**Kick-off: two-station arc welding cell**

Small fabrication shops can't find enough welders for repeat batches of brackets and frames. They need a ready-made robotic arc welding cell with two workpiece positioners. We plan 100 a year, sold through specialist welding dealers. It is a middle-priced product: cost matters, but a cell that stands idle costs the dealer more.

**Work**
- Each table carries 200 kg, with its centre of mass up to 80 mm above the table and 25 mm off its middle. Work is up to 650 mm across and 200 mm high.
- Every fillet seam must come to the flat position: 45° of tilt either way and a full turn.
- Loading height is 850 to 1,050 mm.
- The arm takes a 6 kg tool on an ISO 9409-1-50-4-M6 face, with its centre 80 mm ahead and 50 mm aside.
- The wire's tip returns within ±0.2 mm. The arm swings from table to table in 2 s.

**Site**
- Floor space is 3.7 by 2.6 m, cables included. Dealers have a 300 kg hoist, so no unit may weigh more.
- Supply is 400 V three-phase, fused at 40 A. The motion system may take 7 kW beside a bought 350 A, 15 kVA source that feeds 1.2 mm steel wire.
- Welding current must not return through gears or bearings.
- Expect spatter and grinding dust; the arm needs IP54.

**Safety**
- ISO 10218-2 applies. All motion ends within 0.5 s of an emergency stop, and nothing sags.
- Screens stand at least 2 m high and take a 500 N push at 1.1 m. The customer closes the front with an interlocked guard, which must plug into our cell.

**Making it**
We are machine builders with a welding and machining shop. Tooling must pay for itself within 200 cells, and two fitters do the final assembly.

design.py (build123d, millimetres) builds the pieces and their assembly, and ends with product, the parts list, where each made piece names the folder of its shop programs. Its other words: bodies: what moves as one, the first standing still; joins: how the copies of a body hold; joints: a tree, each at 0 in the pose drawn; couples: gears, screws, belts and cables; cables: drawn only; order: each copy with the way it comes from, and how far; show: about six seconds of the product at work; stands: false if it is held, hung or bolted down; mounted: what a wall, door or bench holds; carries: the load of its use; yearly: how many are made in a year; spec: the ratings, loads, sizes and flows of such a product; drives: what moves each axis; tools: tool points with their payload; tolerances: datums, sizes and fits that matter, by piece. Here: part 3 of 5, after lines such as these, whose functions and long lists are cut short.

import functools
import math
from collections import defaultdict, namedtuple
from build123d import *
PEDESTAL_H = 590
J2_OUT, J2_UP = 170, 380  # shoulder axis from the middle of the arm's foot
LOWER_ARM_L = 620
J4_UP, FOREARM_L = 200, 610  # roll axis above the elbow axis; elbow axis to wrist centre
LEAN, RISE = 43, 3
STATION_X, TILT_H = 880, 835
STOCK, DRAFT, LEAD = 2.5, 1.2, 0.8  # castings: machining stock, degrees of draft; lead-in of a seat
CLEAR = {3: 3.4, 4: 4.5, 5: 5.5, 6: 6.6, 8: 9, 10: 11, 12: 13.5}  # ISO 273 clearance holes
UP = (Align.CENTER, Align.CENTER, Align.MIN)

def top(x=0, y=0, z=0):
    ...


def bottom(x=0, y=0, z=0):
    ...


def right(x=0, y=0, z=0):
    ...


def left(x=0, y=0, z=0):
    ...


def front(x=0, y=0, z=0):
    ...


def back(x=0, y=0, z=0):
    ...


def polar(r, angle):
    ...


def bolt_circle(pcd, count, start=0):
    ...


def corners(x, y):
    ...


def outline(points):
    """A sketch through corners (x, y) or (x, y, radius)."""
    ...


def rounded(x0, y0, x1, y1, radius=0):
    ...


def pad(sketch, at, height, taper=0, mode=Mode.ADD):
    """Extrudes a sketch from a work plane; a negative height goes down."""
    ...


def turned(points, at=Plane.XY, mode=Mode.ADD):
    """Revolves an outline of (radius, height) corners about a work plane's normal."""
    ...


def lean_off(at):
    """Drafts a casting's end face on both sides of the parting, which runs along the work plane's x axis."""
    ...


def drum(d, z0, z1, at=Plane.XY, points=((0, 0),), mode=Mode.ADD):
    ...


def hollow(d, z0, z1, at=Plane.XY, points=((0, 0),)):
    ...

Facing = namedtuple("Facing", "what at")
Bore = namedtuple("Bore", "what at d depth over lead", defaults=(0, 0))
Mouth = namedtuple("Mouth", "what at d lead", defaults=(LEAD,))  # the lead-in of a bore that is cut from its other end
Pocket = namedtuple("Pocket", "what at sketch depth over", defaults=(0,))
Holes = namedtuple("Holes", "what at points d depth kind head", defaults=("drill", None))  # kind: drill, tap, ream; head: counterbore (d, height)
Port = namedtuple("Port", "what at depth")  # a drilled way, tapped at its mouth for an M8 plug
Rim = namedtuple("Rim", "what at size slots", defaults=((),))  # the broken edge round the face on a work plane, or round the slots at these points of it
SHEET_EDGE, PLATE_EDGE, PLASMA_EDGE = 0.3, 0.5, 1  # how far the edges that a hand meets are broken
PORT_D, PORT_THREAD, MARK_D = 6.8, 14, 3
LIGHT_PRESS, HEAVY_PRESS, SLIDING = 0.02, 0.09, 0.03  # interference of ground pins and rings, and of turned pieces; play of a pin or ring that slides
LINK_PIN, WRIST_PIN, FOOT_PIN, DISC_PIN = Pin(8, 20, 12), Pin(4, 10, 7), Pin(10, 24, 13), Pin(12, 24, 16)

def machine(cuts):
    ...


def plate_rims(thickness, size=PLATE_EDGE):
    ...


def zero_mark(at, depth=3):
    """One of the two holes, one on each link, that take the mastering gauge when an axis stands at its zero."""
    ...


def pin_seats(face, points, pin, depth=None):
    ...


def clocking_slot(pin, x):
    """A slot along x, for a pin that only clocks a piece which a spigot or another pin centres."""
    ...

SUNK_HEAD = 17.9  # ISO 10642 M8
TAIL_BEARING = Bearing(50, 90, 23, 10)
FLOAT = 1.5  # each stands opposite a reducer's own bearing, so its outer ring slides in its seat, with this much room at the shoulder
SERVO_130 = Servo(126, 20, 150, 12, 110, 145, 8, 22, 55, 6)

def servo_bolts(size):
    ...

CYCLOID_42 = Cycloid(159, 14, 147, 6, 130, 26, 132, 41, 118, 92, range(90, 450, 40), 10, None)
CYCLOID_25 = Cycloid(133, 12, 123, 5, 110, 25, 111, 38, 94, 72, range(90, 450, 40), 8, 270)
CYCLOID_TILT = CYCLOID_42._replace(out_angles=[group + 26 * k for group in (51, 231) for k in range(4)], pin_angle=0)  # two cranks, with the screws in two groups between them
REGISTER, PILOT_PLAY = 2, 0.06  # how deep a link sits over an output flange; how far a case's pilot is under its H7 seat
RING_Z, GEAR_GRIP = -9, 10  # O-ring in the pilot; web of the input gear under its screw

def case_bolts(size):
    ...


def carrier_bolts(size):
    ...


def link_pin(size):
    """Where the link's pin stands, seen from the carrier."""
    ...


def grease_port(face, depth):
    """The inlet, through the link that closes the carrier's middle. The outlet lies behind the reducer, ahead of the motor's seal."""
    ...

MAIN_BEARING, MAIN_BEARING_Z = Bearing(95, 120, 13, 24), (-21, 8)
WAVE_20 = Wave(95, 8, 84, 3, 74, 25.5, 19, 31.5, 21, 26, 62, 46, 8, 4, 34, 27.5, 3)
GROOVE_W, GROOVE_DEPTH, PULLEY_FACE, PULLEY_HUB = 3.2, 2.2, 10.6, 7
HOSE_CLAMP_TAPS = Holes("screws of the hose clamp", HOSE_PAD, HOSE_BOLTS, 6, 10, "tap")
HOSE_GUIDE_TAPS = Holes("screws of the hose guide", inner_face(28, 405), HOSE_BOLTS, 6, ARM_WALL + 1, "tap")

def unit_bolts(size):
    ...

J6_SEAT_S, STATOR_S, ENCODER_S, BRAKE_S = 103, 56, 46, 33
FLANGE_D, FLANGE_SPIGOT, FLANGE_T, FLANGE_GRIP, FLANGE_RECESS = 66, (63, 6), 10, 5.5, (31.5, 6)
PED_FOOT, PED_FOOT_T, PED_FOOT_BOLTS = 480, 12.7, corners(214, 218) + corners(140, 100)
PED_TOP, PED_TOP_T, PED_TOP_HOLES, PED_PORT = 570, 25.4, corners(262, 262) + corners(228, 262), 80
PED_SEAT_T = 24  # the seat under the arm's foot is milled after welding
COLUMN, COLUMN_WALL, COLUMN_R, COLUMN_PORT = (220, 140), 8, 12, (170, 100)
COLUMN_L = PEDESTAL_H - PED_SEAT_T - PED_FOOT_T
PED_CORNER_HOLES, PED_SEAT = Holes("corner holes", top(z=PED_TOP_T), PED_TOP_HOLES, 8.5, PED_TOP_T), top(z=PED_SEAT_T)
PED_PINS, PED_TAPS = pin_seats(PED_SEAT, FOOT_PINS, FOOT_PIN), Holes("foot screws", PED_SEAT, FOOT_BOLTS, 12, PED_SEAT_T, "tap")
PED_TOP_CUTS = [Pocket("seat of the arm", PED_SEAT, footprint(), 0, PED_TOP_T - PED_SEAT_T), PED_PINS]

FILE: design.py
PED_TOP_RIMS = plate_rims(PED_TOP_T, PLASMA_EDGE)
COLUMN_CUTS = [Bore("hand hole", front(0, -COLUMN[1] / 2, COLUMN_PORT[0]), COLUMN_PORT[1], COLUMN_WALL + 1)]
COLUMN_CLAMPS = Holes("clamping holes", COLUMN_CUTS[0].at, [(-90, 0), (90, 0)], CLEAR[6], COLUMN[1])


def box_section(w, h, wall, radius, length):
    with BuildSketch() as section:
        RectangleRounded(w, h, radius)
        RectangleRounded(w - 2 * wall, h - 2 * wall, radius - wall, mode=Mode.SUBTRACT)
    extrude(section.sketch, length)


def make_pedestal_foot():
    with BuildPart() as plate:
        pad(rounded(-PED_FOOT / 2, -PED_FOOT / 2, PED_FOOT / 2, PED_FOOT / 2, 4), top(), PED_FOOT_T)
        hollow(20, 0, PED_FOOT_T, points=PED_FOOT_BOLTS)  # M16 anchors
    return plate.part


def make_pedestal_column():
    with BuildPart() as column:
        box_section(*COLUMN, COLUMN_WALL, COLUMN_R, COLUMN_L)
        machine([COLUMN_CLAMPS, *COLUMN_CUTS])
    return column.part


def pedestal_top_blank():
    with BuildSketch() as blank:
        RectangleRounded(PED_TOP, PED_TOP, 4)
        Circle(PED_PORT / 2, mode=Mode.SUBTRACT)
    return blank.sketch


def make_pedestal_top():
    with BuildPart() as plate:
        extrude(pedestal_top_blank(), PED_TOP_T)
        machine([PED_CORNER_HOLES, *PED_TOP_RIMS, *PED_TOP_CUTS, PED_TAPS])
    return plate.part


# ---------------------------------------------------------------- positioner: origin on the floor under the table
DECK, DECK_T, RAIL, RAIL_WALL, RAIL_R, RAIL_Z, RAIL_VENT = (560, 960), 9.53, 70, 4, 5, 80, 6
LUG, LUG_T, FOOT_AT = (150, 80), 19.05, corners(325, 440)
CROSS_L, CROSS_Y = DECK[0] - 2 * RAIL, [-445, -230, 230, 445]
UPRIGHT, UPRIGHT_WALL, UPRIGHT_R, UPRIGHT_Y, UPRIGHT_TOP, CAP_T = (280, 200), 5, 8, 295, 715, 15.88
DECK_Z, DECK_PORT = RAIL_Z + RAIL + DECK_T, (340, 60)
UPRIGHT_L, UPRIGHT_PORT = UPRIGHT_TOP - CAP_T - DECK_Z, (358, 36)
LEVEL_BASE, LEVEL_H, LEVEL_STUD, LEVEL_ANCHOR = 114, 36, 150, (0, 44)
DECK_CLAMPS = Holes("clamping holes", top(z=DECK_T), corners(110, DECK_PORT[0]), 8, DECK_T)  # inside the uprights
DECK_RIMS = plate_rims(DECK_T)


def deck_blank():
    with BuildPart() as deck:
        pad(rounded(-DECK[0] / 2, -DECK[1] / 2, DECK[0] / 2, DECK[1] / 2, 3), top(), DECK_T)
        hollow(DECK_PORT[1], 0, DECK_T, points=[(0, DECK_PORT[0]), (0, -DECK_PORT[0])])  # cable holes
        machine([DECK_CLAMPS])
    return deck.part


def make_deck():
    with BuildPart() as deck:
        add(deck_blank())
        machine(DECK_RIMS)
    return deck.part


def make_long_rail():
    with BuildPart() as rail:
        box_section(RAIL, RAIL, RAIL_WALL, RAIL_R, DECK[1])
        chamfer(faces().filter_by(Plane.XY).edges(), SHEET_EDGE)  # the open ends are deburred
    return rail.part


def make_cross_rail():
    with BuildPart() as rail:
        box_section(RAIL, RAIL, RAIL_WALL, RAIL_R, CROSS_L)
        hollow(RAIL_VENT, 0, RAIL, front(z=CROSS_L / 2))  # vent
    return rail.part


LUG_HOLE = (FOOT_AT[0][0] - DECK[0] / 2 + RAIL - LUG[0] / 2, 0)


def make_lug():
    with BuildPart() as lug:
        pad(rounded(-LUG[0] / 2, -LUG[1] / 2, LUG[0] / 2, LUG[1] / 2, 4), top(), LUG_T)
        hollow(20, 0, LUG_T, points=[LUG_HOLE])
    return lug.part


def make_levelling_foot():
    r = LEVEL_BASE / 2
    with BuildPart() as foot:
        turned([(0, 0), (r, 0), (r, 5), (r - 17, LEVEL_H, 3), (10, LEVEL_H), (10, LEVEL_STUD - 1.5), (8.5, LEVEL_STUD), (0, LEVEL_STUD)])
        with BuildSketch(Plane.XY.offset(LEVEL_H)):
            RegularPolygon(15, 6, major_radius=False)
        extrude(amount=14)
        machine([Holes("floor anchor", top(z=8), [LEVEL_ANCHOR], CLEAR[10], 8, head=(24, LEVEL_H))])
    return foot.part


def make_upright():
    with BuildPart() as upright:
        box_section(*UPRIGHT, UPRIGHT_WALL, UPRIGHT_R, UPRIGHT_L)
    return upright.part


# The brackets, with the origin on the tilt axis in the positioner's middle; the tail bracket is turned half round.
TILT_SEAT_Y, BRACKET_R, BRACKET_SOLE, BRACKET_Y, BRACKET_T = -246, 84, 100, (-330, -197), 20
SPOT_FACE = (24, 1.5)  # under each screw's head: diameter, depth
BULKHEAD, SHIM_T = 40, 1.52  # each shim is picked from 0.3 to 3 thick, to bring the two brackets into line
BRACKET_DROP, BRACKET_BOLTS, SPACER_L = TILT_H - UPRIGHT_TOP - SHIM_T, [(x, y) for x in (-80, 80) for y in (-216, -312)], 40
TILT_SEAT, TILT_BACK = back(y=TILT_SEAT_Y), front(y=TILT_SEAT_Y - BULKHEAD)
CAP_BOLTS, CAP_PORT = [(x, y + UPRIGHT_Y) for x, y in BRACKET_BOLTS], (0, UPRIGHT_Y - UPRIGHT_PORT[0])


def upright_cap_blank():
    with BuildSketch() as blank:
        RectangleRounded(*UPRIGHT, UPRIGHT_R)
        with Locations(CAP_PORT):
            Circle(UPRIGHT_PORT[1] / 2, mode=Mode.SUBTRACT)
    return blank.sketch


def make_upright_cap():
    with BuildPart() as cap:
        extrude(upright_cap_blank(), CAP_T)
        hollow(12, 0, CAP_T, points=CAP_BOLTS)
    return cap.part


def make_shim():
    with BuildPart() as shim:
        pad(rounded(-BRACKET_SOLE, BRACKET_Y[0], BRACKET_SOLE, BRACKET_Y[1], 6), top(), SHIM_T)
        hollow(CLEAR[12], 0, SHIM_T, points=BRACKET_BOLTS)
    return shim.part


@functools.cache
def bracket_outside():
    sole, r = -BRACKET_DROP - STOCK, BRACKET_R
    with BuildPart() as bracket:
        pad(outline([(-r - 4, sole), (r + 4, sole), (r, r, r), (-r, r, r)]), back(y=TILT_SEAT_Y - BULKHEAD - 12), BULKHEAD + 24)
        root, crown, middle = BULKHEAD / 2 + STOCK + 4.5, BULKHEAD / 2 + STOCK, TILT_SEAT_Y - BULKHEAD / 2
        pad(outline([(middle - root, sole), (middle + root, sole), (middle + crown, r + 5), (middle - crown, r + 5)]), right(-r - 10), 2 * r + 20, mode=Mode.INTERSECT)
        pad(rounded(-BRACKET_SOLE, BRACKET_Y[0], BRACKET_SOLE, BRACKET_Y[1], 6), top(z=sole), BRACKET_T + STOCK, DRAFT)
    return bracket.part


@functools.cache
def bracket_casting(core):
    with BuildPart() as bracket:
        add(bracket_outside())
        hollow(core, -BULKHEAD - 10, 10, TILT_SEAT)
    return bracket.part


TILT_CORE, TAIL_CORE = SERVO_130.pilot - 2 * STOCK, 74
BRACKET_CUTS = [
    Facing("sole", bottom(z=-BRACKET_DROP)),
    Holes("screws", bottom(z=-BRACKET_DROP), [(x, -y) for x, y in BRACKET_BOLTS], CLEAR[12], BRACKET_T),
    Holes("spot faces", top(z=BRACKET_T - BRACKET_DROP), BRACKET_BOLTS, *SPOT_FACE, "flat"),
    Bore("inner face", TILT_SEAT, 2 * BRACKET_R + 12, 0, 9),
    Bore("outer face", TILT_BACK, 2 * BRACKET_R + 12, 0, 9),
]


def drive_cuts(seat, behind):
    """The seats of a size 42 reducer and, behind it, of its motor or spacer."""
    return [Bore("pilot of the reducer", seat, CYCLOID_42.pilot, CYCLOID_42.depth, lead=LEAD), Bore("pilot of the motor", seat.offset(-CYCLOID_42.depth), SERVO_130.pilot, BULKHEAD - CYCLOID_42.depth + 1),
            Holes("reducer screws", seat, case_bolts(CYCLOID_42), 6, 13, "tap"), Mouth("pilot of the motor", behind, SERVO_130.pilot), Holes("motor screws", behind, servo_bolts(SERVO_130), 8, 15, "tap")]


TILT_BRACKET_CUTS = BRACKET_CUTS + drive_cuts(TILT_SEAT, TILT_BACK)
TAIL_BRACKET_CUTS = BRACKET_CUTS + [Bore("seat of the bearing", TILT_SEAT, TAIL_BEARING.outer + SLIDING, TAIL_BEARING.width + FLOAT, lead=LEAD),
                                    Bore("shoulder", TILT_SEAT.offset(-TAIL_BEARING.width - FLOAT), 80, BULKHEAD - TAIL_BEARING.width)]
OUTLET_DEPTH, BRACKET_SIDE = 31, BRACKET_R + 1.7  # of a grease outlet below the reducer's seat; half the wall's width at the axis
TILT_OUTLET, BRACKET_MARK = Port("grease outlet", right(BRACKET_SIDE, TILT_SEAT_Y - OUTLET_DEPTH), 32), zero_mark(left(-BRACKET_SIDE, TILT_SEAT_Y - 6))


def make_tilt_bracket():
    with BuildPart() as bracket:
        add(bracket_casting(TILT_CORE))
        machine([*TILT_BRACKET_CUTS, TILT_OUTLET, BRACKET_MARK])
    return bracket.part


def make_tail_bracket():
    with BuildPart() as bracket:
        add(bracket_casting(TAIL_CORE))
        machine(TAIL_BRACKET_CUTS)
    return bracket.part


SPACER_R, PILOT_R = 82, SERVO_130.pilot / 2
SPACER = [(48, SPACER_L + 4), (48, 6), (PILOT_R, 6), (PILOT_R, LEAD), (PILOT_R + LEAD, 0), (SPACER_R - 1, 0), (SPACER_R, 1), (SPACER_R, SPACER_L - 1), (SPACER_R - 1, SPACER_L), (PILOT_R - 0.05, SPACER_L),
          (PILOT_R - 0.05, SPACER_L + 4 - LEAD), (PILOT_R - LEAD, SPACER_L + 4)]
SPACER_CUTS = [Holes("motor screws", bottom(), servo_bolts(SERVO_130), CLEAR[8], SPACER_L)]


def make_motor_spacer():  # z = 0 is the motor's flange
    with BuildPart() as spacer:
        turned(SPACER)
        machine(SPACER_CUTS)
    return spacer.part


# The cradle and the table, with the origin where the two axes cross.
CRADLE_FACE, CRADLE_GRIP, CRADLE_END, TURN_SEAT_Z, CRADLE_HALF = TILT_SEAT_Y + CYCLOID_42.face, 20, 207, 24, 86
CRADLE_FLANGE, CRADLE_BOSS, SCREW_WINDOW = 148, 88, (46, -110)  # window: half its width, its far end
TURN_SEAT, TURN_BACK = top(z=TURN_SEAT_Z), bottom(z=TURN_SEAT_Z - BULKHEAD)
TRUNNION_D, TRUNNION_BORE, TRUNNION_GRIP = TAIL_BEARING.bore, 34, 22
BRUSH, BRUSH_Y, BRUSH_BOLTS = (50, 20), 108, [(-42, 0), (42, 0)]  # 35 A a square centimetre
HUB_R, HUB_T, HUB_GRIP, DISC_D, DISC_T, DISC_BOLTS = 72, 24, 8, 760, 13, bolt_circle(54, 8, 22.5)
SPIGOT_D, SPIGOT_H, DISC_PIN_AT, FIXTURE_HOLES = 25, 12, (60, 30), bolt_circle(320, 4, 45)  # the pin's radius and angle; the fixture's M12 holes are plugged flush
INSULATOR_D, INSULATOR_T, SLEEVE, HUB_WASHER = 124, 3, (13, 22, 2), (10.5, 20, 2)  # sleeve: its hole, its counterbore, its collar's height
DISC_Z = TURN_SEAT_Z + CYCLOID_42.face + INSULATOR_T + HUB_T


@functools.cache
def cradle_outside():
    low, high, face = TURN_SEAT_Z - BULKHEAD - STOCK, TURN_SEAT_Z + STOCK, CRADLE_FACE - REGISTER - STOCK
    plan = outline([(CRADLE_HALF, 96, 40), (52, 200, 8), (-52, 200, 8), (-CRADLE_HALF, 96, 40), (-CRADLE_HALF, -96, 40), (-72, -200, 6), (72, -200, 6), (CRADLE_HALF, -96, 40)])
    with BuildPart() as cradle:
        pad(plan, top(), high, DRAFT)
        pad(plan, top(), low, DRAFT)
        for d, y0, y1 in ((CRADLE_FLANGE, face - 1.5, CRADLE_FACE + CRADLE_GRIP + STOCK + 1.5), (CRADLE_BOSS, CRADLE_END - TRUNNION_GRIP - 3, CRADLE_END + STOCK + 1)):
            with BuildPart():
                drum(d, y0 - 1, y1 + 1, back())
                lean_off(front(y=y0))
                lean_off(back(y=y1))
    return cradle.part


@functools.cache
def cradle_casting():
    with BuildPart() as cradle:
        add(cradle_outside())
        pad(rounded(-SCREW_WINDOW[0], CRADLE_FACE + CRADLE_GRIP + STOCK, *SCREW_WINDOW, 8), top(z=-80), 160, mode=Mode.SUBTRACT)  # window for the screws
        pad(rounded(-36, 128, 36, CRADLE_END - TRUNNION_GRIP - 2, 8), top(z=-80), 160, mode=Mode.SUBTRACT)  # window for the cables
        hollow(TILT_CORE, -40, 40)
    return cradle.part


CRADLE_PIN, GREASE_WAY_X = pin_seats(front(y=CRADLE_FACE), link_pin(CYCLOID_TILT), LINK_PIN), 14
TILT_SCREW_SEAT, TILT_SCREW_Z = rounded(-48, 0, 48, 28, 8), 27  # milled from above and from below, as far as this height
CRADLE_CUTS = [
    Pocket("deck", TURN_SEAT, rounded(-110, -100, 110, 130, 10), 0, 5),
    Bore("face of the motor", TURN_BACK, 176, 0, 5),
    Pocket("face under the upper tilt screws", top(0, CRADLE_FACE + CRADLE_GRIP, TILT_SCREW_Z), TILT_SCREW_SEAT, 0, CRADLE_FLANGE / 2),
    Pocket("face under the lower tilt screws", bottom(0, CRADLE_FACE + CRADLE_GRIP, -TILT_SCREW_Z), Rot(0, 0, 180) * TILT_SCREW_SEAT, 0, CRADLE_FLANGE / 2),
    *drive_cuts(TURN_SEAT, TURN_BACK),
    Holes("brush screws", top(0, BRUSH_Y, TURN_SEAT_Z), BRUSH_BOLTS, 6, 13, "tap"),
    Facing("face of the tilt reducer", front(y=CRADLE_FACE - REGISTER)),
    Bore("register of the tilt reducer", front(y=CRADLE_FACE - REGISTER), CYCLOID_42.carrier, REGISTER, lead=0.5),
    Holes("tilt screws", front(y=CRADLE_FACE), carrier_bolts(CYCLOID_TILT), CLEAR[10], CRADLE_GRIP),  # a straight driver passes over and under the deck
    CRADLE_PIN,
    Holes("grease way", front(y=CRADLE_FACE), [(GREASE_WAY_X, 0)], CLEAR[8], 15),
    Facing("face of the trunnion", back(y=CRADLE_END)),
    Bore("seat of the trunnion", back(y=CRADLE_END), TRUNNION_D, TRUNNION_GRIP + 3, lead=LEAD),
]

CRADLE_PORTS = [Port("grease inlet of the tilt reducer", right(CRADLE_FLANGE / 2 + 0.3, CRADLE_FACE + CRADLE_GRIP / 2), CRADLE_FLANGE / 2 - GREASE_WAY_X),
                Port("grease outlet of the turn reducer", right(CRADLE_HALF, 0, TURN_SEAT_Z - OUTLET_DEPTH), 32)]
CRADLE_MARKS = [zero_mark(left(-CRADLE_FLANGE / 2, CRADLE_FACE + 3)), zero_mark(left(-CRADLE_HALF, 0, TURN_SEAT_Z - 6))]


def make_cradle():
    with BuildPart() as cradle:
        add(cradle_casting())
        machine([*CRADLE_CUTS, *CRADLE_PORTS, *CRADLE_MARKS])
    return cradle.part


TRUNNION_R, JOURNAL_Z = TRUNNION_D / 2, -TILT_SEAT_Y - CRADLE_END
TRUNNION = [(TRUNNION_BORE / 2, -TRUNNION_GRIP), (TRUNNION_R - 0.6, -TRUNNION_GRIP), (TRUNNION_R + HEAVY_PRESS / 2, 1.5 - TRUNNION_GRIP), (TRUNNION_R + HEAVY_PRESS / 2, 0), (29, 0), (29, JOURNAL_Z),
            (TRUNNION_R + LIGHT_PRESS / 2, JOURNAL_Z), (TRUNNION_R + LIGHT_PRESS / 2, JOURNAL_Z + TAIL_BEARING.width), (TRUNNION_R - 1, JOURNAL_Z + TAIL_BEARING.width + 1.5), (TRUNNION_BORE / 2, JOURNAL_Z + TAIL_BEARING.width + 1.5)]


def make_trunnion():
    with BuildPart() as pin:
        turned(TRUNNION)
    return pin.part


# The table is insulated from its reducer by a laminate cup under the hub and a sleeve round each screw, so that the brush is the weld current's only way.
TABLE_INSULATOR = [(19, 0), (CYCLOID_42.carrier / 2 + 0.05, 0), (CYCLOID_42.carrier / 2 + 0.05, 0.5 - REGISTER), (CYCLOID_42.carrier / 2 + 0.55, -REGISTER), (INSULATOR_D / 2 - 0.05, -REGISTER),
                   (INSULATOR_D / 2 - 0.05, INSULATOR_T - 0.5), (INSULATOR_D / 2 - 0.55, INSULATOR_T), (19, INSULATOR_T)]
INSULATOR_CUTS = [Holes("carrier screws", top(z=INSULATOR_T), carrier_bolts(CYCLOID_42), CLEAR[10], INSULATOR_T)]
SPIGOT_R, SPIGOT_TOP = (SPIGOT_D - PILOT_PLAY) / 2, HUB_T + SPIGOT_H

TABLE_HUB = [(0, 0), (INSULATOR_D / 2, 0), (INSULATOR_D / 2, 0.5 - INSULATOR_T), (INSULATOR_D / 2 + 0.5, -INSULATOR_T), (HUB_R, -INSULATOR_T), (HUB_R, HUB_T - 1), (HUB_R - 1, HUB_T),
             (SPIGOT_R, HUB_T), (SPIGOT_R, SPIGOT_TOP - 1), (SPIGOT_R - 1, SPIGOT_TOP), (0, SPIGOT_TOP)]
HUB_PINS, HUB_MARK = pin_seats(top(z=HUB_T), [polar(*DISC_PIN_AT)], DISC_PIN), zero_mark(left(-HUB_R, 0, 4))
HUB_CUTS = [Holes("carrier screws", top(z=HUB_GRIP), carrier_bolts(CYCLOID_42), SLEEVE[0], HUB_GRIP, head=(SLEEVE[1], HUB_T)), Holes("disc screws", top(z=HUB_T), DISC_BOLTS, 8, 15, "tap"),
            HUB_PINS, Holes("grease way", top(z=SPIGOT_TOP), [(0, 0)], PORT_D, SPIGOT_TOP), grease_port(top(z=SPIGOT_TOP), PORT_THREAD)]
DISC_BORE = Holes("bore of the spigot", bottom(), [(0, 0)], SPIGOT_D, DISC_T, "ream")
DISC_SLOT = Pocket("slot of the driving pin", bottom(), Rot(0, 0, -DISC_PIN_AT[1]) * clocking_slot(DISC_PIN, DISC_PIN_AT[0]), DISC_PIN.length - DISC_PIN.seat + 0.5)


def make_table_insulator():
    with BuildPart() as cup:
        turned(TABLE_INSULATOR)
        machine(INSULATOR_CUTS)
    return cup.part


def make_insulating_sleeve():
    hole, counterbore, collar = SLEEVE
    with BuildPart() as sleeve:
        drum(hole - 0.2, 0.5 - HUB_GRIP, 0)
        drum(counterbore - 0.5, 0, collar)
        hollow(HUB_WASHER[0], -HUB_GRIP, collar)
    return sleeve.part


def make_table_hub():
    with BuildPart() as hub:
        turned(TABLE_HUB)
        machine([*HUB_CUTS, HUB_MARK])
    return hub.part


def make_table_disc():
    """Both faces are milled: the work's face runs true, and the underside is the brush's track."""
    with BuildPart() as disc:
        drum(DISC_D, 0, DISC_T)
        machine(plate_rims(DISC_T, PLASMA_EDGE))
        with Locations(top(z=DISC_T)):
            with Locations(*DISC_BOLTS):
                CounterSinkHole(CLEAR[8] / 2, SUNK_HEAD / 2, DISC_T, 90)
        machine([DISC_BORE, Mouth(DISC_BORE.what, bottom(), SPIGOT_D), DISC_SLOT])
        hollow(12, 0, DISC_T, points=FIXTURE_HOLES)
    return disc.part


BRUSH_H = DISC_Z - TURN_SEAT_Z


def make_brush_holder():  # its spring is inside
    x, y = BRUSH[0] / 2, BRUSH[1] / 2
    with BuildPart() as holder:
        pad(rounded(-x - 27, -y - 4, x + 27, y + 4, 5), top(), 14)
        pad(rounded(-x - 6, -y - 4, x + 6, y + 4, 2), top(), BRUSH_H - 8)
        pad(rounded(-x, -y, x, y), top(z=24), BRUSH_H, mode=Mode.SUBTRACT)
        hollow(CLEAR[6], 0, 14, points=BRUSH_BOLTS)
        drum(14, y + 4, 20, back(z=24))  # stud of the return cable
    return holder.part


def make_brush():
    with BuildPart() as brush:
        with Locations(top(z=24)):
            Box(*BRUSH, BRUSH_H - 24, align=UP)
    return brush.part


# ---------------------------------------------------------------- fence
FENCE_HALF, FENCE_FRONT, FENCE_REAR, FENCE_H = 1485, -1230, 770, 2200
POST, POST_WALL, POST_R, POST_FOOT, POST_FOOT_T, POST_CAP_T, POST_VENT = 60, 3, 4, (200, 94), 9.53, 4.76, (60, 14)
POST_L = FENCE_H - POST_FOOT_T - POST_CAP_T
POSTS = [(-FENCE_HALF, FENCE_REAR), (0, FENCE_REAR), (FENCE_HALF, FENCE_REAR), (-FENCE_HALF, FENCE_FRONT), (FENCE_HALF, FENCE_FRONT)]
GUSSET, GUSSET_T = (58, 100, 12, 20), 6.35  # reach, height, width at the top, height at the toe
FIN, FIN_HOLE, PANEL_T, PANEL_PLAY, PANEL_HOLE, PANEL_INSET = (6, 30), 18, 6, 3, 9, 100
SIDE_Z, REAR_Z = 130, 295
STRIP_H, STRIP_WALL = 24, 1  # a clear H section is bonded into each seam of the side screens, so that their bands can't part
BAND, SIDE_BAY, REAR_BAY = (FENCE_H - SIDE_Z) / 3, FENCE_REAR - FENCE_FRONT - POST, FENCE_HALF - POST
SIDE_PANEL, REAR_PANEL = (SIDE_BAY - 2 * PANEL_PLAY, BAND - STRIP_WALL), (FENCE_H - REAR_Z, REAR_BAY - 2 * PANEL_PLAY)
# Steel skirts outside the fins close the gap under the screens. They are so thick that the panels' screws serve here too, and end 0.35 short of the polycarbonate.
SCREEN_SKIRT_T, SCREEN_SKIRT_FOOT, SCREEN_SKIRT_LAP, SKIRT_FIN_HOLES = 6.35, 12, 80, [20, 60]  # thickness, lower edge, lap over the fins, screws above the fins' lower ends
RIGHT_NOTCH = [(-898, SCREEN_SKIRT_FOOT), (-898, 85, 5), (-858, 85, 5), (-858, SCREEN_SKIRT_FOOT)]  # for the right button box's cable
REAR_NOTCH = [(317.5, SCREEN_SKIRT_FOOT), (317.5, 50, 5), (402.5, 50, 5), (402.5, 100, 5), (627.5, 100, 5), (627.5, SCREEN_SKIRT_FOOT)]  # for the controller's cables
SIDE_FIN_HOLES = SKIRT_FIN_HOLES + [k * BAND + z for k in range(3) for z in (PANEL_INSET, BAND - PANEL_INSET)]
REAR_FIN_HOLES = SKIRT_FIN_HOLES + [PANEL_INSET + round(k * (REAR_PANEL[0] - 2 * PANEL_INSET) / 3) for k in range(4)]
SIDE_PANEL_HOLES = corners(SIDE_BAY / 2 - FIN_HOLE, BAND / 2 - PANEL_INSET)
REAR_PANEL_HOLES = [(z - REAR_PANEL[0] / 2, way * (REAR_BAY / 2 - FIN_HOLE)) for z in REAR_FIN_HOLES[len(SKIRT_FIN_HOLES):] for way in (1, -1)]
TOWER_BOLTS, TOWER_PORT = [(-20, -20), (20, 20)], 12
MIDDLE_FOOT_FRONT = 40  # the middle post's foot and its anchors stay behind the controller
BUTTON_BOX, BUTTON_BOX_Z, BUTTON_PITCH = (60, 150, 50), 1200, 46  # stop, start and reset on each front post
SWITCH_PLATE, SWITCH_PLATE_T = (-15, 940, 320, 1630, 10), 4.76  # outside the right screen, from the front post rearward
SWITCH_BOX, SWITCH_AT, SWITCH_GLANDS, GLAND_H = (100, 160, 85), (200, 1520), (-22, 22), 26
PENDANT, PENDANT_AT, HOLDER_BOLTS, PENDANT_STOP = (190, 270, 50), (200, 950), [(-60, 110), (60, 110)], (62, 240)


BUTTON_BOX_SEAT = front(0, -POST / 2, BUTTON_BOX_Z)
FRONT_POST_CUTS = [Holes("box screws", BUTTON_BOX_SEAT, unit_bolts(BUTTON_BOX), 4, POST_WALL, "tap"), Holes("cable hole", BUTTON_BOX_SEAT, [(0, BUTTON_PITCH)], POST_VENT[1], POST_WALL)]
SWITCH_PLATE_BOLTS = [(x + u, y + v) for (x, y), bolts in ((SWITCH_AT, unit_bolts(SWITCH_BOX)), (PENDANT_AT, HOLDER_BOLTS)) for u, v in bolts]
SWITCH_PLATE_TAPS, SWITCH_PLATE_RIMS = Holes("screws", top(z=SWITCH_PLATE_T), SWITCH_PLATE_BOLTS, 4, SWITCH_PLATE_T, "tap"), plate_rims(SWITCH_PLATE_T)


def make_post():
    with BuildPart() as post:
        box_section(POST, POST, POST_WALL, POST_R, POST_L)
        hollow(POST_VENT[1], 0, POST, back(z=POST_VENT[0]))  # vent and cable hole
    return post.part


def make_front_post():
    with BuildPart() as post:
        add(make_post())
        machine(FRONT_POST_CUTS)
    return post.part


def make_middle_foot():
    (long, short) = (size / 2 for size in POST_FOOT)
    half = [(long, -MIDDLE_FOOT_FRONT, 3), (long, short, 3), (short, short, 3), (short, long, 3)]
    anchors = [(long - 16, 18 - MIDDLE_FOOT_FRONT), (long - 16, short - 14), (short - 14, long - 16)]
    with BuildPart() as foot:
        pad(outline(half + [(-x, y, r) for x, y, r in half[::-1]]), top(), POST_FOOT_T)
        hollow(11, 0, POST_FOOT_T, points=anchors + [(-x, y) for x, y in anchors])  # M10 anchors
    return foot.part


def make_post_foot():
    (long, short) = (size / 2 for size in POST_FOOT)
    quarter = [(long, -short, 3), (long, short, 3), (short, short, 3)]
    with BuildPart() as foot:
        pad(outline([(*tuple(Vector(x, y).rotate(Axis.Z, a))[:2], r) for a in (0, 90, 180, 270) for x, y, r in quarter]), top(), POST_FOOT_T)
        hollow(11, 0, POST_FOOT_T, points=corners(long - 16, short - 14) + corners(short - 14, long - 16))  # M10 anchors
        hollow(8, 0, POST_FOOT_T, points=corners(long - 20, 14))
    return foot.part


def make_gusset():
    reach, height, crown, toe = GUSSET
    with BuildPart() as gusset:
        pad(outline([(0, 0), (reach, 0), (reach, toe), (crown, height), (0, height)]), top(), GUSSET_T)
    return gusset.part


def make_post_cap():
    with BuildPart() as cap:
        pad(rounded(-POST / 2, -POST / 2, POST / 2, POST / 2, POST_R), top(), POST_CAP_T)
    return cap.part


def make_tower_cap():
    with BuildPart() as cap:
        add(make_post_cap())
        hollow(TOWER_PORT, 0, POST_CAP_T)
        hollow(4, 0, POST_CAP_T, points=TOWER_BOLTS)
    return cap.part


def fin(length, heights):
    """A flat bar that stands on edge on a post, outside the panels, and takes their screws."""
    with BuildPart() as bar:
        pad(rounded(-FIN[0] / 2, 0, FIN[0] / 2, FIN[1]), top(), length)
        machine([fin_holes(heights)])
    return bar.part


def fin_holes(heights):
    return Holes("panel screws", right(FIN[0] / 2), [(FIN_HOLE, z) for z in heights], 6, FIN[0], "tap")


def make_side_fin():
    return fin(FENCE_H - SIDE_Z, SIDE_FIN_HOLES)


def make_rear_fin():
    return fin(FENCE_H - REAR_Z, REAR_FIN_HOLES)


def panel(size, holes):
    with BuildPart() as sheet:
        Box(*size, PANEL_T, align=UP)
        hollow(PANEL_HOLE, 0, PANEL_T, points=holes)  # wide, so that the panel can grow with heat
    return sheet.part


def make_side_panel():
    return panel(SIDE_PANEL, SIDE_PANEL_HOLES)


def make_rear_panel():
    return panel(REAR_PANEL, REAR_PANEL_HOLES)


def skirt_holes(bay, under):
    return [(way * (bay / 2 - FIN_HOLE), under + z) for z in SKIRT_FIN_HOLES for way in (1, -1)]


def skirt(bay, under, notch=()):
    """A plate below a screen that starts at the height under; y = 0 is the floor. Its notch is open below, so that it comes off the cables."""
    half, low, high = bay / 2 - PANEL_PLAY, SCREEN_SKIRT_FOOT, under + SCREEN_SKIRT_LAP
    with BuildPart() as plate:
        pad(outline([(-half, low), *notch, (half, low), (half, high), (-half, high)]), top(), SCREEN_SKIRT_T)
        machine([Holes("screws", top(z=SCREEN_SKIRT_T), skirt_holes(bay, under), CLEAR[6], SCREEN_SKIRT_T), *plate_rims(SCREEN_SKIRT_T)])
    return plate.part


def make_left_skirt():
    return skirt(SIDE_BAY, SIDE_Z)


def make_right_skirt():
    return skirt(SIDE_BAY, SIDE_Z, RIGHT_NOTCH)


def make_rear_skirt():
    return skirt(REAR_BAY, REAR_Z, REAR_NOTCH)


def make_joining_strip():
    with BuildPart() as strip:
        with BuildSketch(right(-SIDE_PANEL[0] / 2, 0, PANEL_T / 2)):
            Rectangle(STRIP_H, PANEL_T + 2 * STRIP_WALL)
            with GridLocations(STRIP_H + STRIP_WALL, 1, 2, 1):
                Rectangle(STRIP_H, PANEL_T, mode=Mode.SUBTRACT)
        extrude(amount=SIDE_PANEL[0])
        Box(SIDE_BAY - 2 * (FIN[1] + PANEL_PLAY), 2 * STRIP_H, 4 * PANEL_T, mode=Mode.INTERSECT)  # it ends short of the fins
    return strip.part


def eared_case(size, radius):
    """A case on a back plate with an ear at each end."""
    width, height, depth = size
    pad(rounded(-width / 2, -height / 2 - 15, width / 2, height / 2 + 15, 3), top(), 3)
    hollow(CLEAR[4], 0, 3, points=unit_bolts(size))
    pad(rounded(-width / 2, -height / 2, width / 2, height / 2, radius), top(), depth)


BUTTONS = {"Stop button": (0, BUTTON_PITCH), "Start button": (0, -4), "Reset button": (0, -BUTTON_PITCH)}


def make_button_box():
    (_, height, depth), entry = BUTTON_BOX, [BUTTONS["Stop button"]]
    with BuildPart() as box:
        eared_case(BUTTON_BOX, 5)
        fillet(box.faces().sort_by(Axis.Z)[-1].edges(), 2)
        hollow(22, 3, depth, points=list(BUTTONS.values()))
        drum(POST_VENT[1] - 1, -POST_WALL - 1, 0, points=entry)  # cable entry, through the post's wall
        hollow(8, -POST_WALL - 1, 3, points=entry)
        drum(12, height / 2, height / 2 + 12, front(18, 0, depth / 2))  # M12 socket of the front guard
    return box.part


def make_switch_plate():
    with BuildPart() as plate:
        pad(rounded(*SWITCH_PLATE), top(), SWITCH_PLATE_T)
        machine([SWITCH_PLATE_TAPS, *SWITCH_PLATE_RIMS])
    return plate.part


def make_main_switch():
    _, height, depth = SWITCH_BOX
    with BuildPart() as switch:
        eared_case(SWITCH_BOX, 6)
        fillet(switch.faces().sort_by(Axis.Z)[-1].edges(), 3)
        drum(64, depth, depth + 10)
        pad(rounded(-7, -30, 7, 30, 5), top(z=depth + 10), 20)  # handle, with the eye for a padlock
        hollow(8, -7, 7, right(0, -16, depth + 20))
        drum(29, height / 2, height / 2 + GLAND_H, front(z=depth / 2), [(x, 0) for x in SWITCH_GLANDS])
    return switch.part


def make_pendant_holder():  # a pocket that is open above; y = 0 is its floor
    x, depth = PENDANT[0] / 2 + 0.5, PENDANT[2] + 0.5
    with BuildPart() as holder:
        pad(rounded(-x - 3, -3, x + 3, 125, 2), top(), 6)
        pad(rounded(-x - 3, -3, x + 3, 60, 2), top(), depth + 9)
        pad(rounded(-x, 0, x, 70), top(z=6), depth, mode=Mode.SUBTRACT)
        pad(rounded(-14, -5, 14, 70), top(z=12), depth, mode=Mode.SUBTRACT)  # slot for the cable
        machine([Holes("screws", top(z=3), HOLDER_BOLTS, CLEAR[4], 3, head=(9, 3))])
    return holder.part


def make_teach_pendant():
    width, height, depth = PENDANT
    with BuildPart() as pendant:
        pad(rounded(-width / 2, 0, width / 2, height, 20), top(), depth)
        fillet(pendant.faces().sort_by(Axis.Z)[-1].edges(), 5)
        pad(rounded(-81, 85, 81, 207, 2), top(z=depth), -1.5, mode=Mode.SUBTRACT)  # screen
        hollow(22, 3, depth, points=[PENDANT_STOP])
        drum(24, depth, depth + 10, points=[(-PENDANT_STOP[0], PENDANT_STOP[1])])  # mode key
        pad(rounded(-210, 15, -120, 35, 5), left(-width / 2), 5)  # enabling switch
        drum(18, 0, GLAND_H, front(z=depth / 2))
    return pendant.part


def tower_foot(d):
    drum(d, 0, 6)
    hollow(CLEAR[4], 0, 6, points=TOWER_BOLTS)


def make_fence_tower():
    with BuildPart() as tower:
        tower_foot(78)
        pad(rounded(-14, -11, 14, 11, 3), top(z=6), 30)
        drum(46, -12, 12, front(z=43))  # swivel
        drum(14, -15, 15, front(z=43))
        turned([(0, 60), (10, 60), (10, 97), (20, 97, 3), (24, 140), (24, 222, 3), (0, 222)], top())
    return tower.part


def make_cabinet_tower():
    lamps = [(r, z + dz) for z in (232, 284, 336, 388) for r, dz in ((22.5, -1), (21.5, 0), (22.5, 1))]
    with BuildPart() as tower:
        tower_foot(70)
        turned([(0, 0), (10, 0), (10, 170), (22.5, 180), *lamps, (22.5, 415, 4), (0, 415)])
    return tower.part


# ---------------------------------------------------------------- welding source: origin on the floor under its middle
SOURCE, SOURCE_Y, SOURCE_PORTS = (358, 610, 626), -684, [(0, 162), (-110, 60), (110, 60)]


def make_welding_source():
    width, depth, height = SOURCE
    with BuildPart() as source:
        Box(*SOURCE, align=UP)
        fillet(source.edges(), 2)
        pad(rounded(-156, 464, -20, 519, 2), front(y=-depth / 2), -8, mode=Mode.SUBTRACT)  # display
        for x in (97, 148):  # current and voltage knobs
            turned([(0, 0), (18, 0), (17, 14, 2), (0, 14)], front(x, -depth / 2, 500))
        drum(34, 0, 14, back(y=depth / 2), SOURCE_PORTS)  # sockets of the hose and the two returns
        with BuildSketch(back(0, depth / 2, 380)):  # vents
            with GridLocations(1, 22, 1, 10):
                SlotOverall(260, 9)
        extrude(amount=-6, mode=Mode.SUBTRACT)
    return source.part


# ---------------------------------------------------------------- controller: origin on top of the rubber feet, under its middle
CABINET, CABINET_Y, SHEET, FRAME_T, BEND_R = (484, 390, 660), 532, 1.52, 4.76, 2
RUBBER_FOOT, RUBBER_FEET = (30, 10), corners(200, 150)
SHELL_H, SHELL_FRONT = CABINET[2] - 2 * FRAME_T, FRAME_T - CABINET[1] / 2
DOOR, DOOR_LAP, DOOR_BOLTS = (448, 624), 18, [(x, z) for x in (-215, 215) for z in (-290, 0, 290)]
SIDE_PORTS = [(164, 81, 22), (119, 81, 22), (74, 81, 22), (164, 32, 22), (119, 32, 22), (-38, 91, 40), (-38, 32, 40), (-110, 32, 40)]  # left side: y, z, diameter
FAN_AT, FAN_HOLE, HOOD = (-80, 557), 110, (136, 120, 14)
RIGHT_PORTS = {name: (25 - 35 * k, 30, 25 if "mains" in name else 16) for k, name in enumerate(("mains", "right box", "pendant", "weld enable", "weld control", "weld mains"))}  # y, z, thread of the gland
REAR_PORTS = {"right tilt": (200, 30, 25), "right turn": (165, 30, 25), "arm power": (200, 70, 25), "arm signal": (165, 70, 25),
              "left tilt": (-200, 30, 25), "left turn": (-165, 30, 25), "lamp": (-130, 30, 16), "left box": (-130, 70, 16)}  # x, z, thread of the gland
GLANDS, VENT_AT = {16: (4.5, 10, 20), 25: (9, 17, 29)}, [(0, z) for z in range(130, 220, 16)]  # thread: thinnest cable, thickest, across flats
CHASSIS_Y, CHASSIS_Z, TOWER_AT = 165, (110, 640), (125, -47)
ROOF_BOLTS, VENT = [(TOWER_AT[0] + x, TOWER_AT[1] + y) for x, y in TOWER_BOLTS], (240, 6)
UNITS = {  # size, places
    "Motion controller": ((50, 150, 120), (-200, 204)), "Contactor": ((45, 80, 90), (151, 190), (200, 190)), "Safety controller": ((68, 100, 115), (-137, 190)),
    "Power supply": ((63, 125, 115), (-67, 190)), "Twist supply": ((96, 125, 135), (18, 190)), "Circuit breaker": ((54, 85, 70), (97, 190)),
    "Earth bar": ((90, 26, 20), (-110, 297)), "Twist drive": ((90, 26, 60), (10, 297)), "Arm terminals": ((262, 26, 30), (-72, 355)),
    "Servo drive": ((70, 200, 180), *[(x, 500) for x in range(-160, 161, 80)])}
DOOR_STUD = (170, -250)
DOOR_HOLES, DOOR_RIMS = Holes("screws", top(z=SHEET), DOOR_BOLTS, CLEAR[4], SHEET), plate_rims(SHEET, SHEET_EDGE)
FRAME_TAPS, FRAME_RIM = Holes("door screws", top(z=FRAME_T), DOOR_BOLTS, 4, FRAME_T, "tap"), Rim("front edge", top(z=FRAME_T), PLATE_EDGE)
VENT_RIM = Rim("edges of the vents", back(y=CABINET[1] / 2), SHEET_EDGE, VENT_AT)
BOARD, BOARD_AT, BOARD_BOLTS, STANDOFF_L = (120, 70, 1.6), (138, 325), corners(55, 30), 8

STOP_PLUGS = {"supply": (-42, -24), "channels": (-20, -24), "contactor 1": (8, -24), "contactor 2": (36, -24), "brakes": (-10, 26), "feedback": (40, 26)}


def bent_shell():
    x, y = CABINET[0] / 2, CABINET[1] / 2
    with BuildPart() as shell:
        pad(outline([(-x, SHELL_FRONT), (SHEET - x, SHELL_FRONT), (SHEET - x, y - SHEET, BEND_R), (x - SHEET, y - SHEET, BEND_R), (x - SHEET, SHELL_FRONT), (x, SHELL_FRONT), (x, y, BEND_R + SHEET), (-x, y, BEND_R + SHEET)]),
            top(z=FRAME_T), SHELL_H)
        for py, pz, d in [*SIDE_PORTS, (*FAN_AT, FAN_HOLE)]:
            hollow(d, -x, SHEET - x, right(), [(py, pz)])
        for py, pz, d in RIGHT_PORTS.values():
            hollow(d, x - SHEET, x, right(), [(py, pz)])
        for px, pz, d in REAR_PORTS.values():
            hollow(d, -y, SHEET - y, front(), [(px, pz)])
        with BuildSketch(front(y=y)):
            with Locations(*VENT_AT):
                SlotOverall(*VENT)
        extrude(amount=SHEET, mode=Mode.SUBTRACT)
    return shell.part


def make_cabinet_shell():
    with BuildPart() as shell:
        add(bent_shell())
        machine([VENT_RIM])
    return shell.part


def cabinet_plate():
    x, y = CABINET[0] / 2, CABINET[1] / 2
    pad(outline([(-x, -y), (x, -y), (x, y, BEND_R + SHEET), (-x, y, BEND_R + SHEET)]), top(), FRAME_T)


def make_cabinet_floor():
    with BuildPart() as plate:
        cabinet_plate()
    return plate.part


def make_cabinet_roof():
    with BuildPart() as plate:
        cabinet_plate()
        hollow(TOWER_PORT, 0, FRAME_T, points=[TOWER_AT])
        hollow(4, 0, FRAME_T, points=ROOF_BOLTS)
    return plate.part


def frame_blank():
    with BuildPart() as frame:
        with BuildSketch():
            Rectangle(CABINET[0], SHELL_H)
            RectangleRounded(DOOR[0] - 2 * DOOR_LAP, DOOR[1] - 2 * DOOR_LAP, 6, mode=Mode.SUBTRACT)
        extrude(amount=FRAME_T)
        machine([FRAME_TAPS])
    return frame.part


def make_cabinet_frame():
    with BuildPart() as frame:
        add(frame_blank())
        machine([FRAME_RIM])
    return frame.part


def door_blank():
    with BuildPart() as door:
        pad(rounded(-DOOR[0] / 2, -DOOR[1] / 2, DOOR[0] / 2, DOOR[1] / 2, 3), top(), SHEET)
        machine([DOOR_HOLES])
        hollow(4, 0, SHEET, points=[DOOR_STUD])
    return door.part


def make_cabinet_door():
    with BuildPart() as door:
        add(door_blank())
        machine(DOOR_RIMS)
    return door.part


UNIT_BOLTS = [(x + u, z + v) for size, *places in UNITS.values() for x, z in places for u, v in unit_bolts(size)]
STANDOFF_AT = [(BOARD_AT[0] + u, BOARD_AT[1] + v) for u, v in BOARD_BOLTS]


def make_chassis_plate():
    x = CABINET[0] / 2 - SHEET
    with BuildPart() as plate:
        pad(rounded(-x, CHASSIS_Z[0], x, CHASSIS_Z[1]), top(), FRAME_T)
        hollow(4, 0, FRAME_T, points=UNIT_BOLTS)
        hollow(3, 0, FRAME_T, points=STANDOFF_AT)
    return plate.part


def make_cabinet_unit(size):
    """A drive, supply or piece of switchgear, with its terminal strips."""
    width, height, depth = size
    with BuildPart() as unit:
        eared_case(size, 2)
        for y in (-0.3 * height, 0.3 * height):
            pad(rounded(-0.35 * width, y - 7, 0.35 * width, y + 7, 1), top(z=depth), 10)
    return unit.part


def make_filter_fan():  # z = 0 is the cabinet's outside
    with BuildPart() as fan:
        pad(rounded(-HOOD[0] / 2, -HOOD[1] / 2, HOOD[0] / 2, HOOD[1] / 2, 3), top(), HOOD[2])
        pad(rounded(3 - HOOD[0] / 2, -HOOD[1] / 2 - 1, HOOD[0] / 2 - 3, HOOD[1] / 2 - 3), top(z=3), HOOD[2] - 5, mode=Mode.SUBTRACT)  # air comes in from below
        drum(FAN_HOLE - 0.4, -36, 0)
        r = FAN_HOLE / 2
        for turn in (0, 90, 180, 270):  # spring catches behind the sheet
            at = Plane((0, 0, 0), (*polar(1, turn), 0), (*polar(1, turn - 90), 0))
            pad(rounded(r - 4.5, -30, r + 1, 0), at.offset(-7), 14, mode=Mode.SUBTRACT)
            pad(outline([(r - 2.4, -31), (r - 0.8, -31), (r - 0.3, -12), (r + 0.5, -SHEET), (r - 1.6, -SHEET)]), at.offset(-5), 10)
        with BuildSketch(Plane.XY.offset(-36)):
            with PolarLocations(32, 7):
                SlotOverall(30, 8, rotation=25)
        extrude(amount=40, mode=Mode.SUBTRACT)
    return fan.part


SWITCH_L = 44
BUSHES = {POST_VENT[1]: (8, POST_WALL), COLUMN_PORT[1]: (92, COLUMN_WALL), UPRIGHT_PORT[1]: (30, CAP_T), DECK_PORT[1]: (52, DECK_T)}  # hole: bore, wall


def make_grommet(hole, bore=0, wall=SHEET):  # z = 0 is the wall's outside
    r = hole / 2
    with BuildPart() as grommet:
        turned([(bore / 2, 2), (r + 2, 2, 1), (r + 2, 0), (r, 0), (r, -wall), (r + 0.6, -wall), (r - 1, -wall - 3.5), (bore / 2, -wall - 3.5)])
        if not bore:
            hollow(hole - 6, -wall - 3.5, 0.5)
    return grommet.part


def make_cable_gland(d):
    _, bore, across = GLANDS[d]
    with BuildPart() as gland:
        turned([(bore / 2, -9), (d / 2, -9), (d / 2, 0), (across / 2 - 0.5, 0), (across / 2 - 0.5, 26, 4), (bore / 2, 26)])
        with BuildSketch():
            RegularPolygon(across / 2, 6, major_radius=False)
            Circle(bore / 2, mode=Mode.SUBTRACT)
        extrude(amount=5)
    return gland.part


def make_panel_switch(mushroom=False):  # 22 mm operator with its contacts; z = 0 is the lid's outside
    head = [(9, 18), (20, 20), (20, 28, 5), (0, 32)] if mushroom else [(9, 12), (0, 12)]
    with BuildPart() as switch:
        turned([(0, -SWITCH_L), (10, -SWITCH_L), (10, -13), (11, -13), (11, 0), (15, 0), (15, 10), (9, 10), *head])
    return switch.part


def make_fixing_ring(d):  # pitch 1.5
    with BuildPart() as nut:
        drum(d + 7, 0, 6)
        hollow(d, 0, 6)
        hollow(3, 0, 6, points=bolt_circle(d + 7, 12))
    return nut.part


def make_rubber_foot():
    d, height = RUBBER_FOOT
    with BuildPart() as foot:
        turned([(0, 0), (0, -height), (0.42 * d, -height), (d / 2, 0)])
    return foot.part


def make_standoff():  # hexagon spacer M3, male and female
    with BuildPart() as standoff:
        with BuildSketch():
            RegularPolygon(2.75, 6, major_radius=False)
        extrude(amount=STANDOFF_L)
        drum(3, -6, 0)
        hollow(3, 1.5, STANDOFF_L)
    return standoff.part


def make_stop_board():
    with BuildPart() as board:
        pad(rounded(-BOARD[0] / 2, -BOARD[1] / 2, BOARD[0] / 2, BOARD[1] / 2, 2), top(), BOARD[2])
        hollow(3.2, 0, BOARD[2], points=BOARD_BOLTS)
    return board.part


# ---------------------------------------------------------------- where each piece goes, and in what order
PLACES, BODIES, JOINS, JOINTS, COUPLES, DRIVES, ORDER = defaultdict(list), defaultdict(list, cell=[]), [], [], [], [], []
SKY, GROUND = (0, 0, 1), (0, 0, -1)
ARM = Pos(0, 0, PEDESTAL_H)
LOWER = ARM * Pos(0, -J2_OUT, J2_UP) * Rot(-LEAN, 0, 0)
ELBOW = LOWER * Pos(0, 0, LOWER_ARM_L) * Rot(LEAN - RISE, 0, 0)
FOREARM = ELBOW * Pos(0, -FOREARM_L, J4_UP)
WRIST = FOREARM * Rot(RISE, 0, 0)
FLANGE = WRIST * front(y=-J6_SEAT_S - WAVE_20.face).location
TORCH = FLANGE * Pos(0, 0, FLANGE_T)
HOSE_CLAMP, HOSE_GUIDE = ARM * HOSE_CLAMP_TAPS.at.location, LOWER * HOSE_GUIDE_TAPS.at.location
CONTROLLER, WELDER = Pos(0, CABINET_Y, RUBBER_FOOT[1]), Pos(0, SOURCE_Y)
STATIONS = {"left": Pos(-STATION_X, 0), "right": Pos(STATION_X, 0)}
BUTTON_BOXES = {side: Pos(x, y, POST_FOOT_T) * BUTTON_BOX_SEAT.location for side, (x, y) in zip(STATIONS, POSTS[-2:])}
SWITCH_FACE = Pos(*POSTS[-1]) * right(POST / 2 + SWITCH_PLATE_T).location
PENDANT_BACK = SWITCH_FACE * Pos(*PENDANT_AT, 6)


def numbers(vector):
    return [round(v, 5) + 0.0 for v in vector]


def spot(frame, *point):
    return numbers((frame * Pos(*point)).position)


def heading(frame, *way):
    return numbers(Vector(spot(frame, *way)) - frame.position)


def out(frame, sign=1):
    return numbers(frame.z_axis.direction * sign)


def copies(body, name, *places):
    first = len(PLACES[name]) + 1
    PLACES[name] += places
    names = [f"{name}-{first + k}" for k in range(len(places))]
    BODIES[body] += names
    return names


def put(steps, names, way=None, travel=0, aside=None):
    """The copies come along way, over travel; before that, from aside."""
    steps.append({"put": names, **({"path": [numbers(Vector(way) * travel), list(aside)]} if aside else {"from": list(way), "travel": travel} if way else {})})
    return names


def bring(steps, name, group, way, travel, aside=None):
    steps.append({"group": name, "steps": group})
    put(steps, ["@" + name], way, travel, aside)


def join(how, names, others):
    JOINS.extend([a, b, how] for a in names for b in others)


def screws(steps, body, frame, points, d, length, travel=60, kind="Screw", aside=None, locked=True):
    """Screws whose heads bear on z = 0 of the frame. All take medium thread lock, except where it would crack polycarbonate or the user takes them out."""
    name = f"{kind} M{d}x{length}" + ", thread lock" * locked
    return put(steps, copies(body, name, *[frame * Pos(x, y) for x, y in points]), out(frame), length + travel, aside)


def button_screws(steps, body, frame, points, length, locked=True):
    return screws(steps, body, frame, points, 4, length, kind="Button screw", locked=locked)


def grease_plug(steps, body, frame, travel=60):
    screws(steps, body, frame, [(0, 0)], 8, 10, travel, "Set screw")


def port_plug(steps, body, frame, port):
    grease_plug(steps, body, frame * port.at.offset(-1).location)


def dowels(steps, body, holder, pin, frame, seats):
    """Pins pressed into their seats in the holder, which stands in frame."""
    face = frame * seats.at.location
    join("press", holder, put(steps, copies(body, f"Dowel pin {pin.d}x{pin.length}", *[face * Pos(x, y, -pin.seat) for x, y in seats.points]), out(face), 60))


def bush(steps, wall, hole, frame):
    join("snap", wall, put(steps, copies("cell", f"Cable bush {hole}", frame), out(frame), 60))


def hinge(name, on, moves, frame, span=None):
    """A span is all that the axis can do; the controller's zones keep the arm off the screens, the source and the tables."""
    JOINTS.append({"name": name, "type": "hinge", "on": on, "moves": moves, "at": numbers(frame.position), "axis": out(frame), **({"range": list(span)} if span else {})})


def drive(joint, motor, rated, peak, speed):
    """Torques are the lower of the reducer's and of motor x ratio x efficiency (cycloidal 0.8, strain wave 0.7); a motor's peak is three times its rating."""
    DRIVES.append({"joint": joint, "by": motor, "rated": rated, "peak": peak, "speed": speed, "brake": True})


def reduce(follows, joint, ratio, between):
    COUPLES.append({"follows": follows, "drive": joint, "ratio": ratio, "between": between, "unit": True})


def servo(steps, joint, body, name, rotor, frame, rotor_frame=None):
    hinge(f"{joint} rotor", body, f"{joint} rotor", frame)
    return put(steps, copies(body, name, frame) + copies(f"{joint} rotor", rotor, rotor_frame or frame))


def servo_screws(steps, body, size, frame, length, aside=None):
    screws(steps, body, frame * bottom(z=-size.flange).location, servo_bolts(size), size.bolt, length, size.length + 30, aside=aside)


def cycloid_drive(steps, joint, body, carried, name, size, seat, carrier, motor_name, motor, gap, ratio, spin=0, aside=None):
    """A reducer on its seat, then from behind its motor with the input gear; beyond the bulkhead's thickness the gap takes a spacer."""
    unit, group, turned_seat = [], [], seat * Rot(0, 0, spin)
    parts = copies(body, f"{name} case", seat) + copies(carried, f"{name} carrier", carrier)
    if size is CYCLOID_TILT:
        rows = [seat * Pos(0, 0, z) for z in MAIN_BEARING_Z]
        parts += copies(body, "Tilt bearing outer ring", *rows) + copies(carried, "Tilt bearing inner ring", *rows)
    case, output, *_ = put(unit, parts)
    put(unit, copies(body, f"O-ring {size.pilot - O_RING_UNDER}", seat * Pos(0, 0, RING_Z)), out(seat, -1), 30)
    bring(steps, f"{joint} reducer", unit, out(seat), 120)
    screws(steps, body, seat * Pos(0, 0, size.flange), case_bolts(size), size.bolt, 20 if size is CYCLOID_25 else 25)
    flange, spacer = turned_seat * Pos(0, 0, -gap), gap == BULKHEAD + SPACER_L
    parts = servo(group, joint, body, motor_name, f"Rotor {round(motor.side, -1)}", flange)
    if spacer:
        put(group, copies(body, "Motor spacer", flange), out(seat), 70)
    gear = put(group, copies(f"{joint} rotor", f"{name} input gear", turned_seat), out(seat), 60)
    screws(group, f"{joint} rotor", turned_seat * Pos(0, 0, motor.reach - gap + GEAR_GRIP), [(0, 0)], 6, 25)
    bring(steps, f"{joint} motor", group, out(seat, -1), 220, aside)
    servo_screws(steps, body, motor, flange, 65 if spacer else 25 if motor is SERVO_130 else 20, aside)
    reduce(f"{joint} rotor", joint, ratio, gear + [case if joint == body else output])
    return parts


def wave_unit(steps, joint, name, bodies, frames):
    """The housing, the output and the input of a strain wave unit."""
    housing, output, shaft = put(steps, [copies(body, f"{name} {part}", frame)[0] for part, body, frame in zip(("housing", "output", "input"), bodies, frames)])
    hinge(bodies[2], bodies[0], bodies[2], frames[0])
    reduce(bodies[2], joint, -WAVE_RATIO, [shaft, output])


def motor_pulley(steps, joint, name, motor, frame):
    pulley = put(steps, copies(f"{joint} rotor", name, frame), out(frame), 40)
    screws(steps, f"{joint} rotor", frame * back(y=motor.shaft / 2 + 6, z=-PULLEY_FACE / 2 - 1 - PULLEY_HUB / 2).location, [(0, 0)], 4, 6, kind="Set screw")
    return pulley


def belt_drive(steps, joint, body, name, frame, between):
    belt = copies(body, name, frame)
    steps.append({"put": belt, "in_place": "wound"})  # the closed belt is bent over its pulleys while the motor is slid in
    COUPLES.append({"follows": f"{joint} rotor", "drive": f"{joint} input", "between": between, "belt": belt[0]})


def fit_pedestal():
    steps = []
    foot = put(steps, copies("cell", "Pedestal foot", Pos()))
    column = put(steps, copies("cell", "Pedestal column", Pos(0, 0, PED_FOOT_T)), SKY, 50)
    plate = put(steps, copies("cell", "Pedestal top", Pos(0, 0, PEDESTAL_H - PED_SEAT_T)), SKY, 50)
    join("weld", column, foot + plate)  # MAG fillet welds, as all welds of the cell
    bush(steps, column, COLUMN_PORT[1], front(0, -COLUMN[1] / 2, PED_FOOT_T + COLUMN_PORT[0]).location)
    dowels(steps, "cell", plate, FOOT_PIN, Pos(0, 0, PEDESTAL_H - PED_SEAT_T), PED_PINS)
    bring(ORDER, "pedestal", steps, SKY, 100)
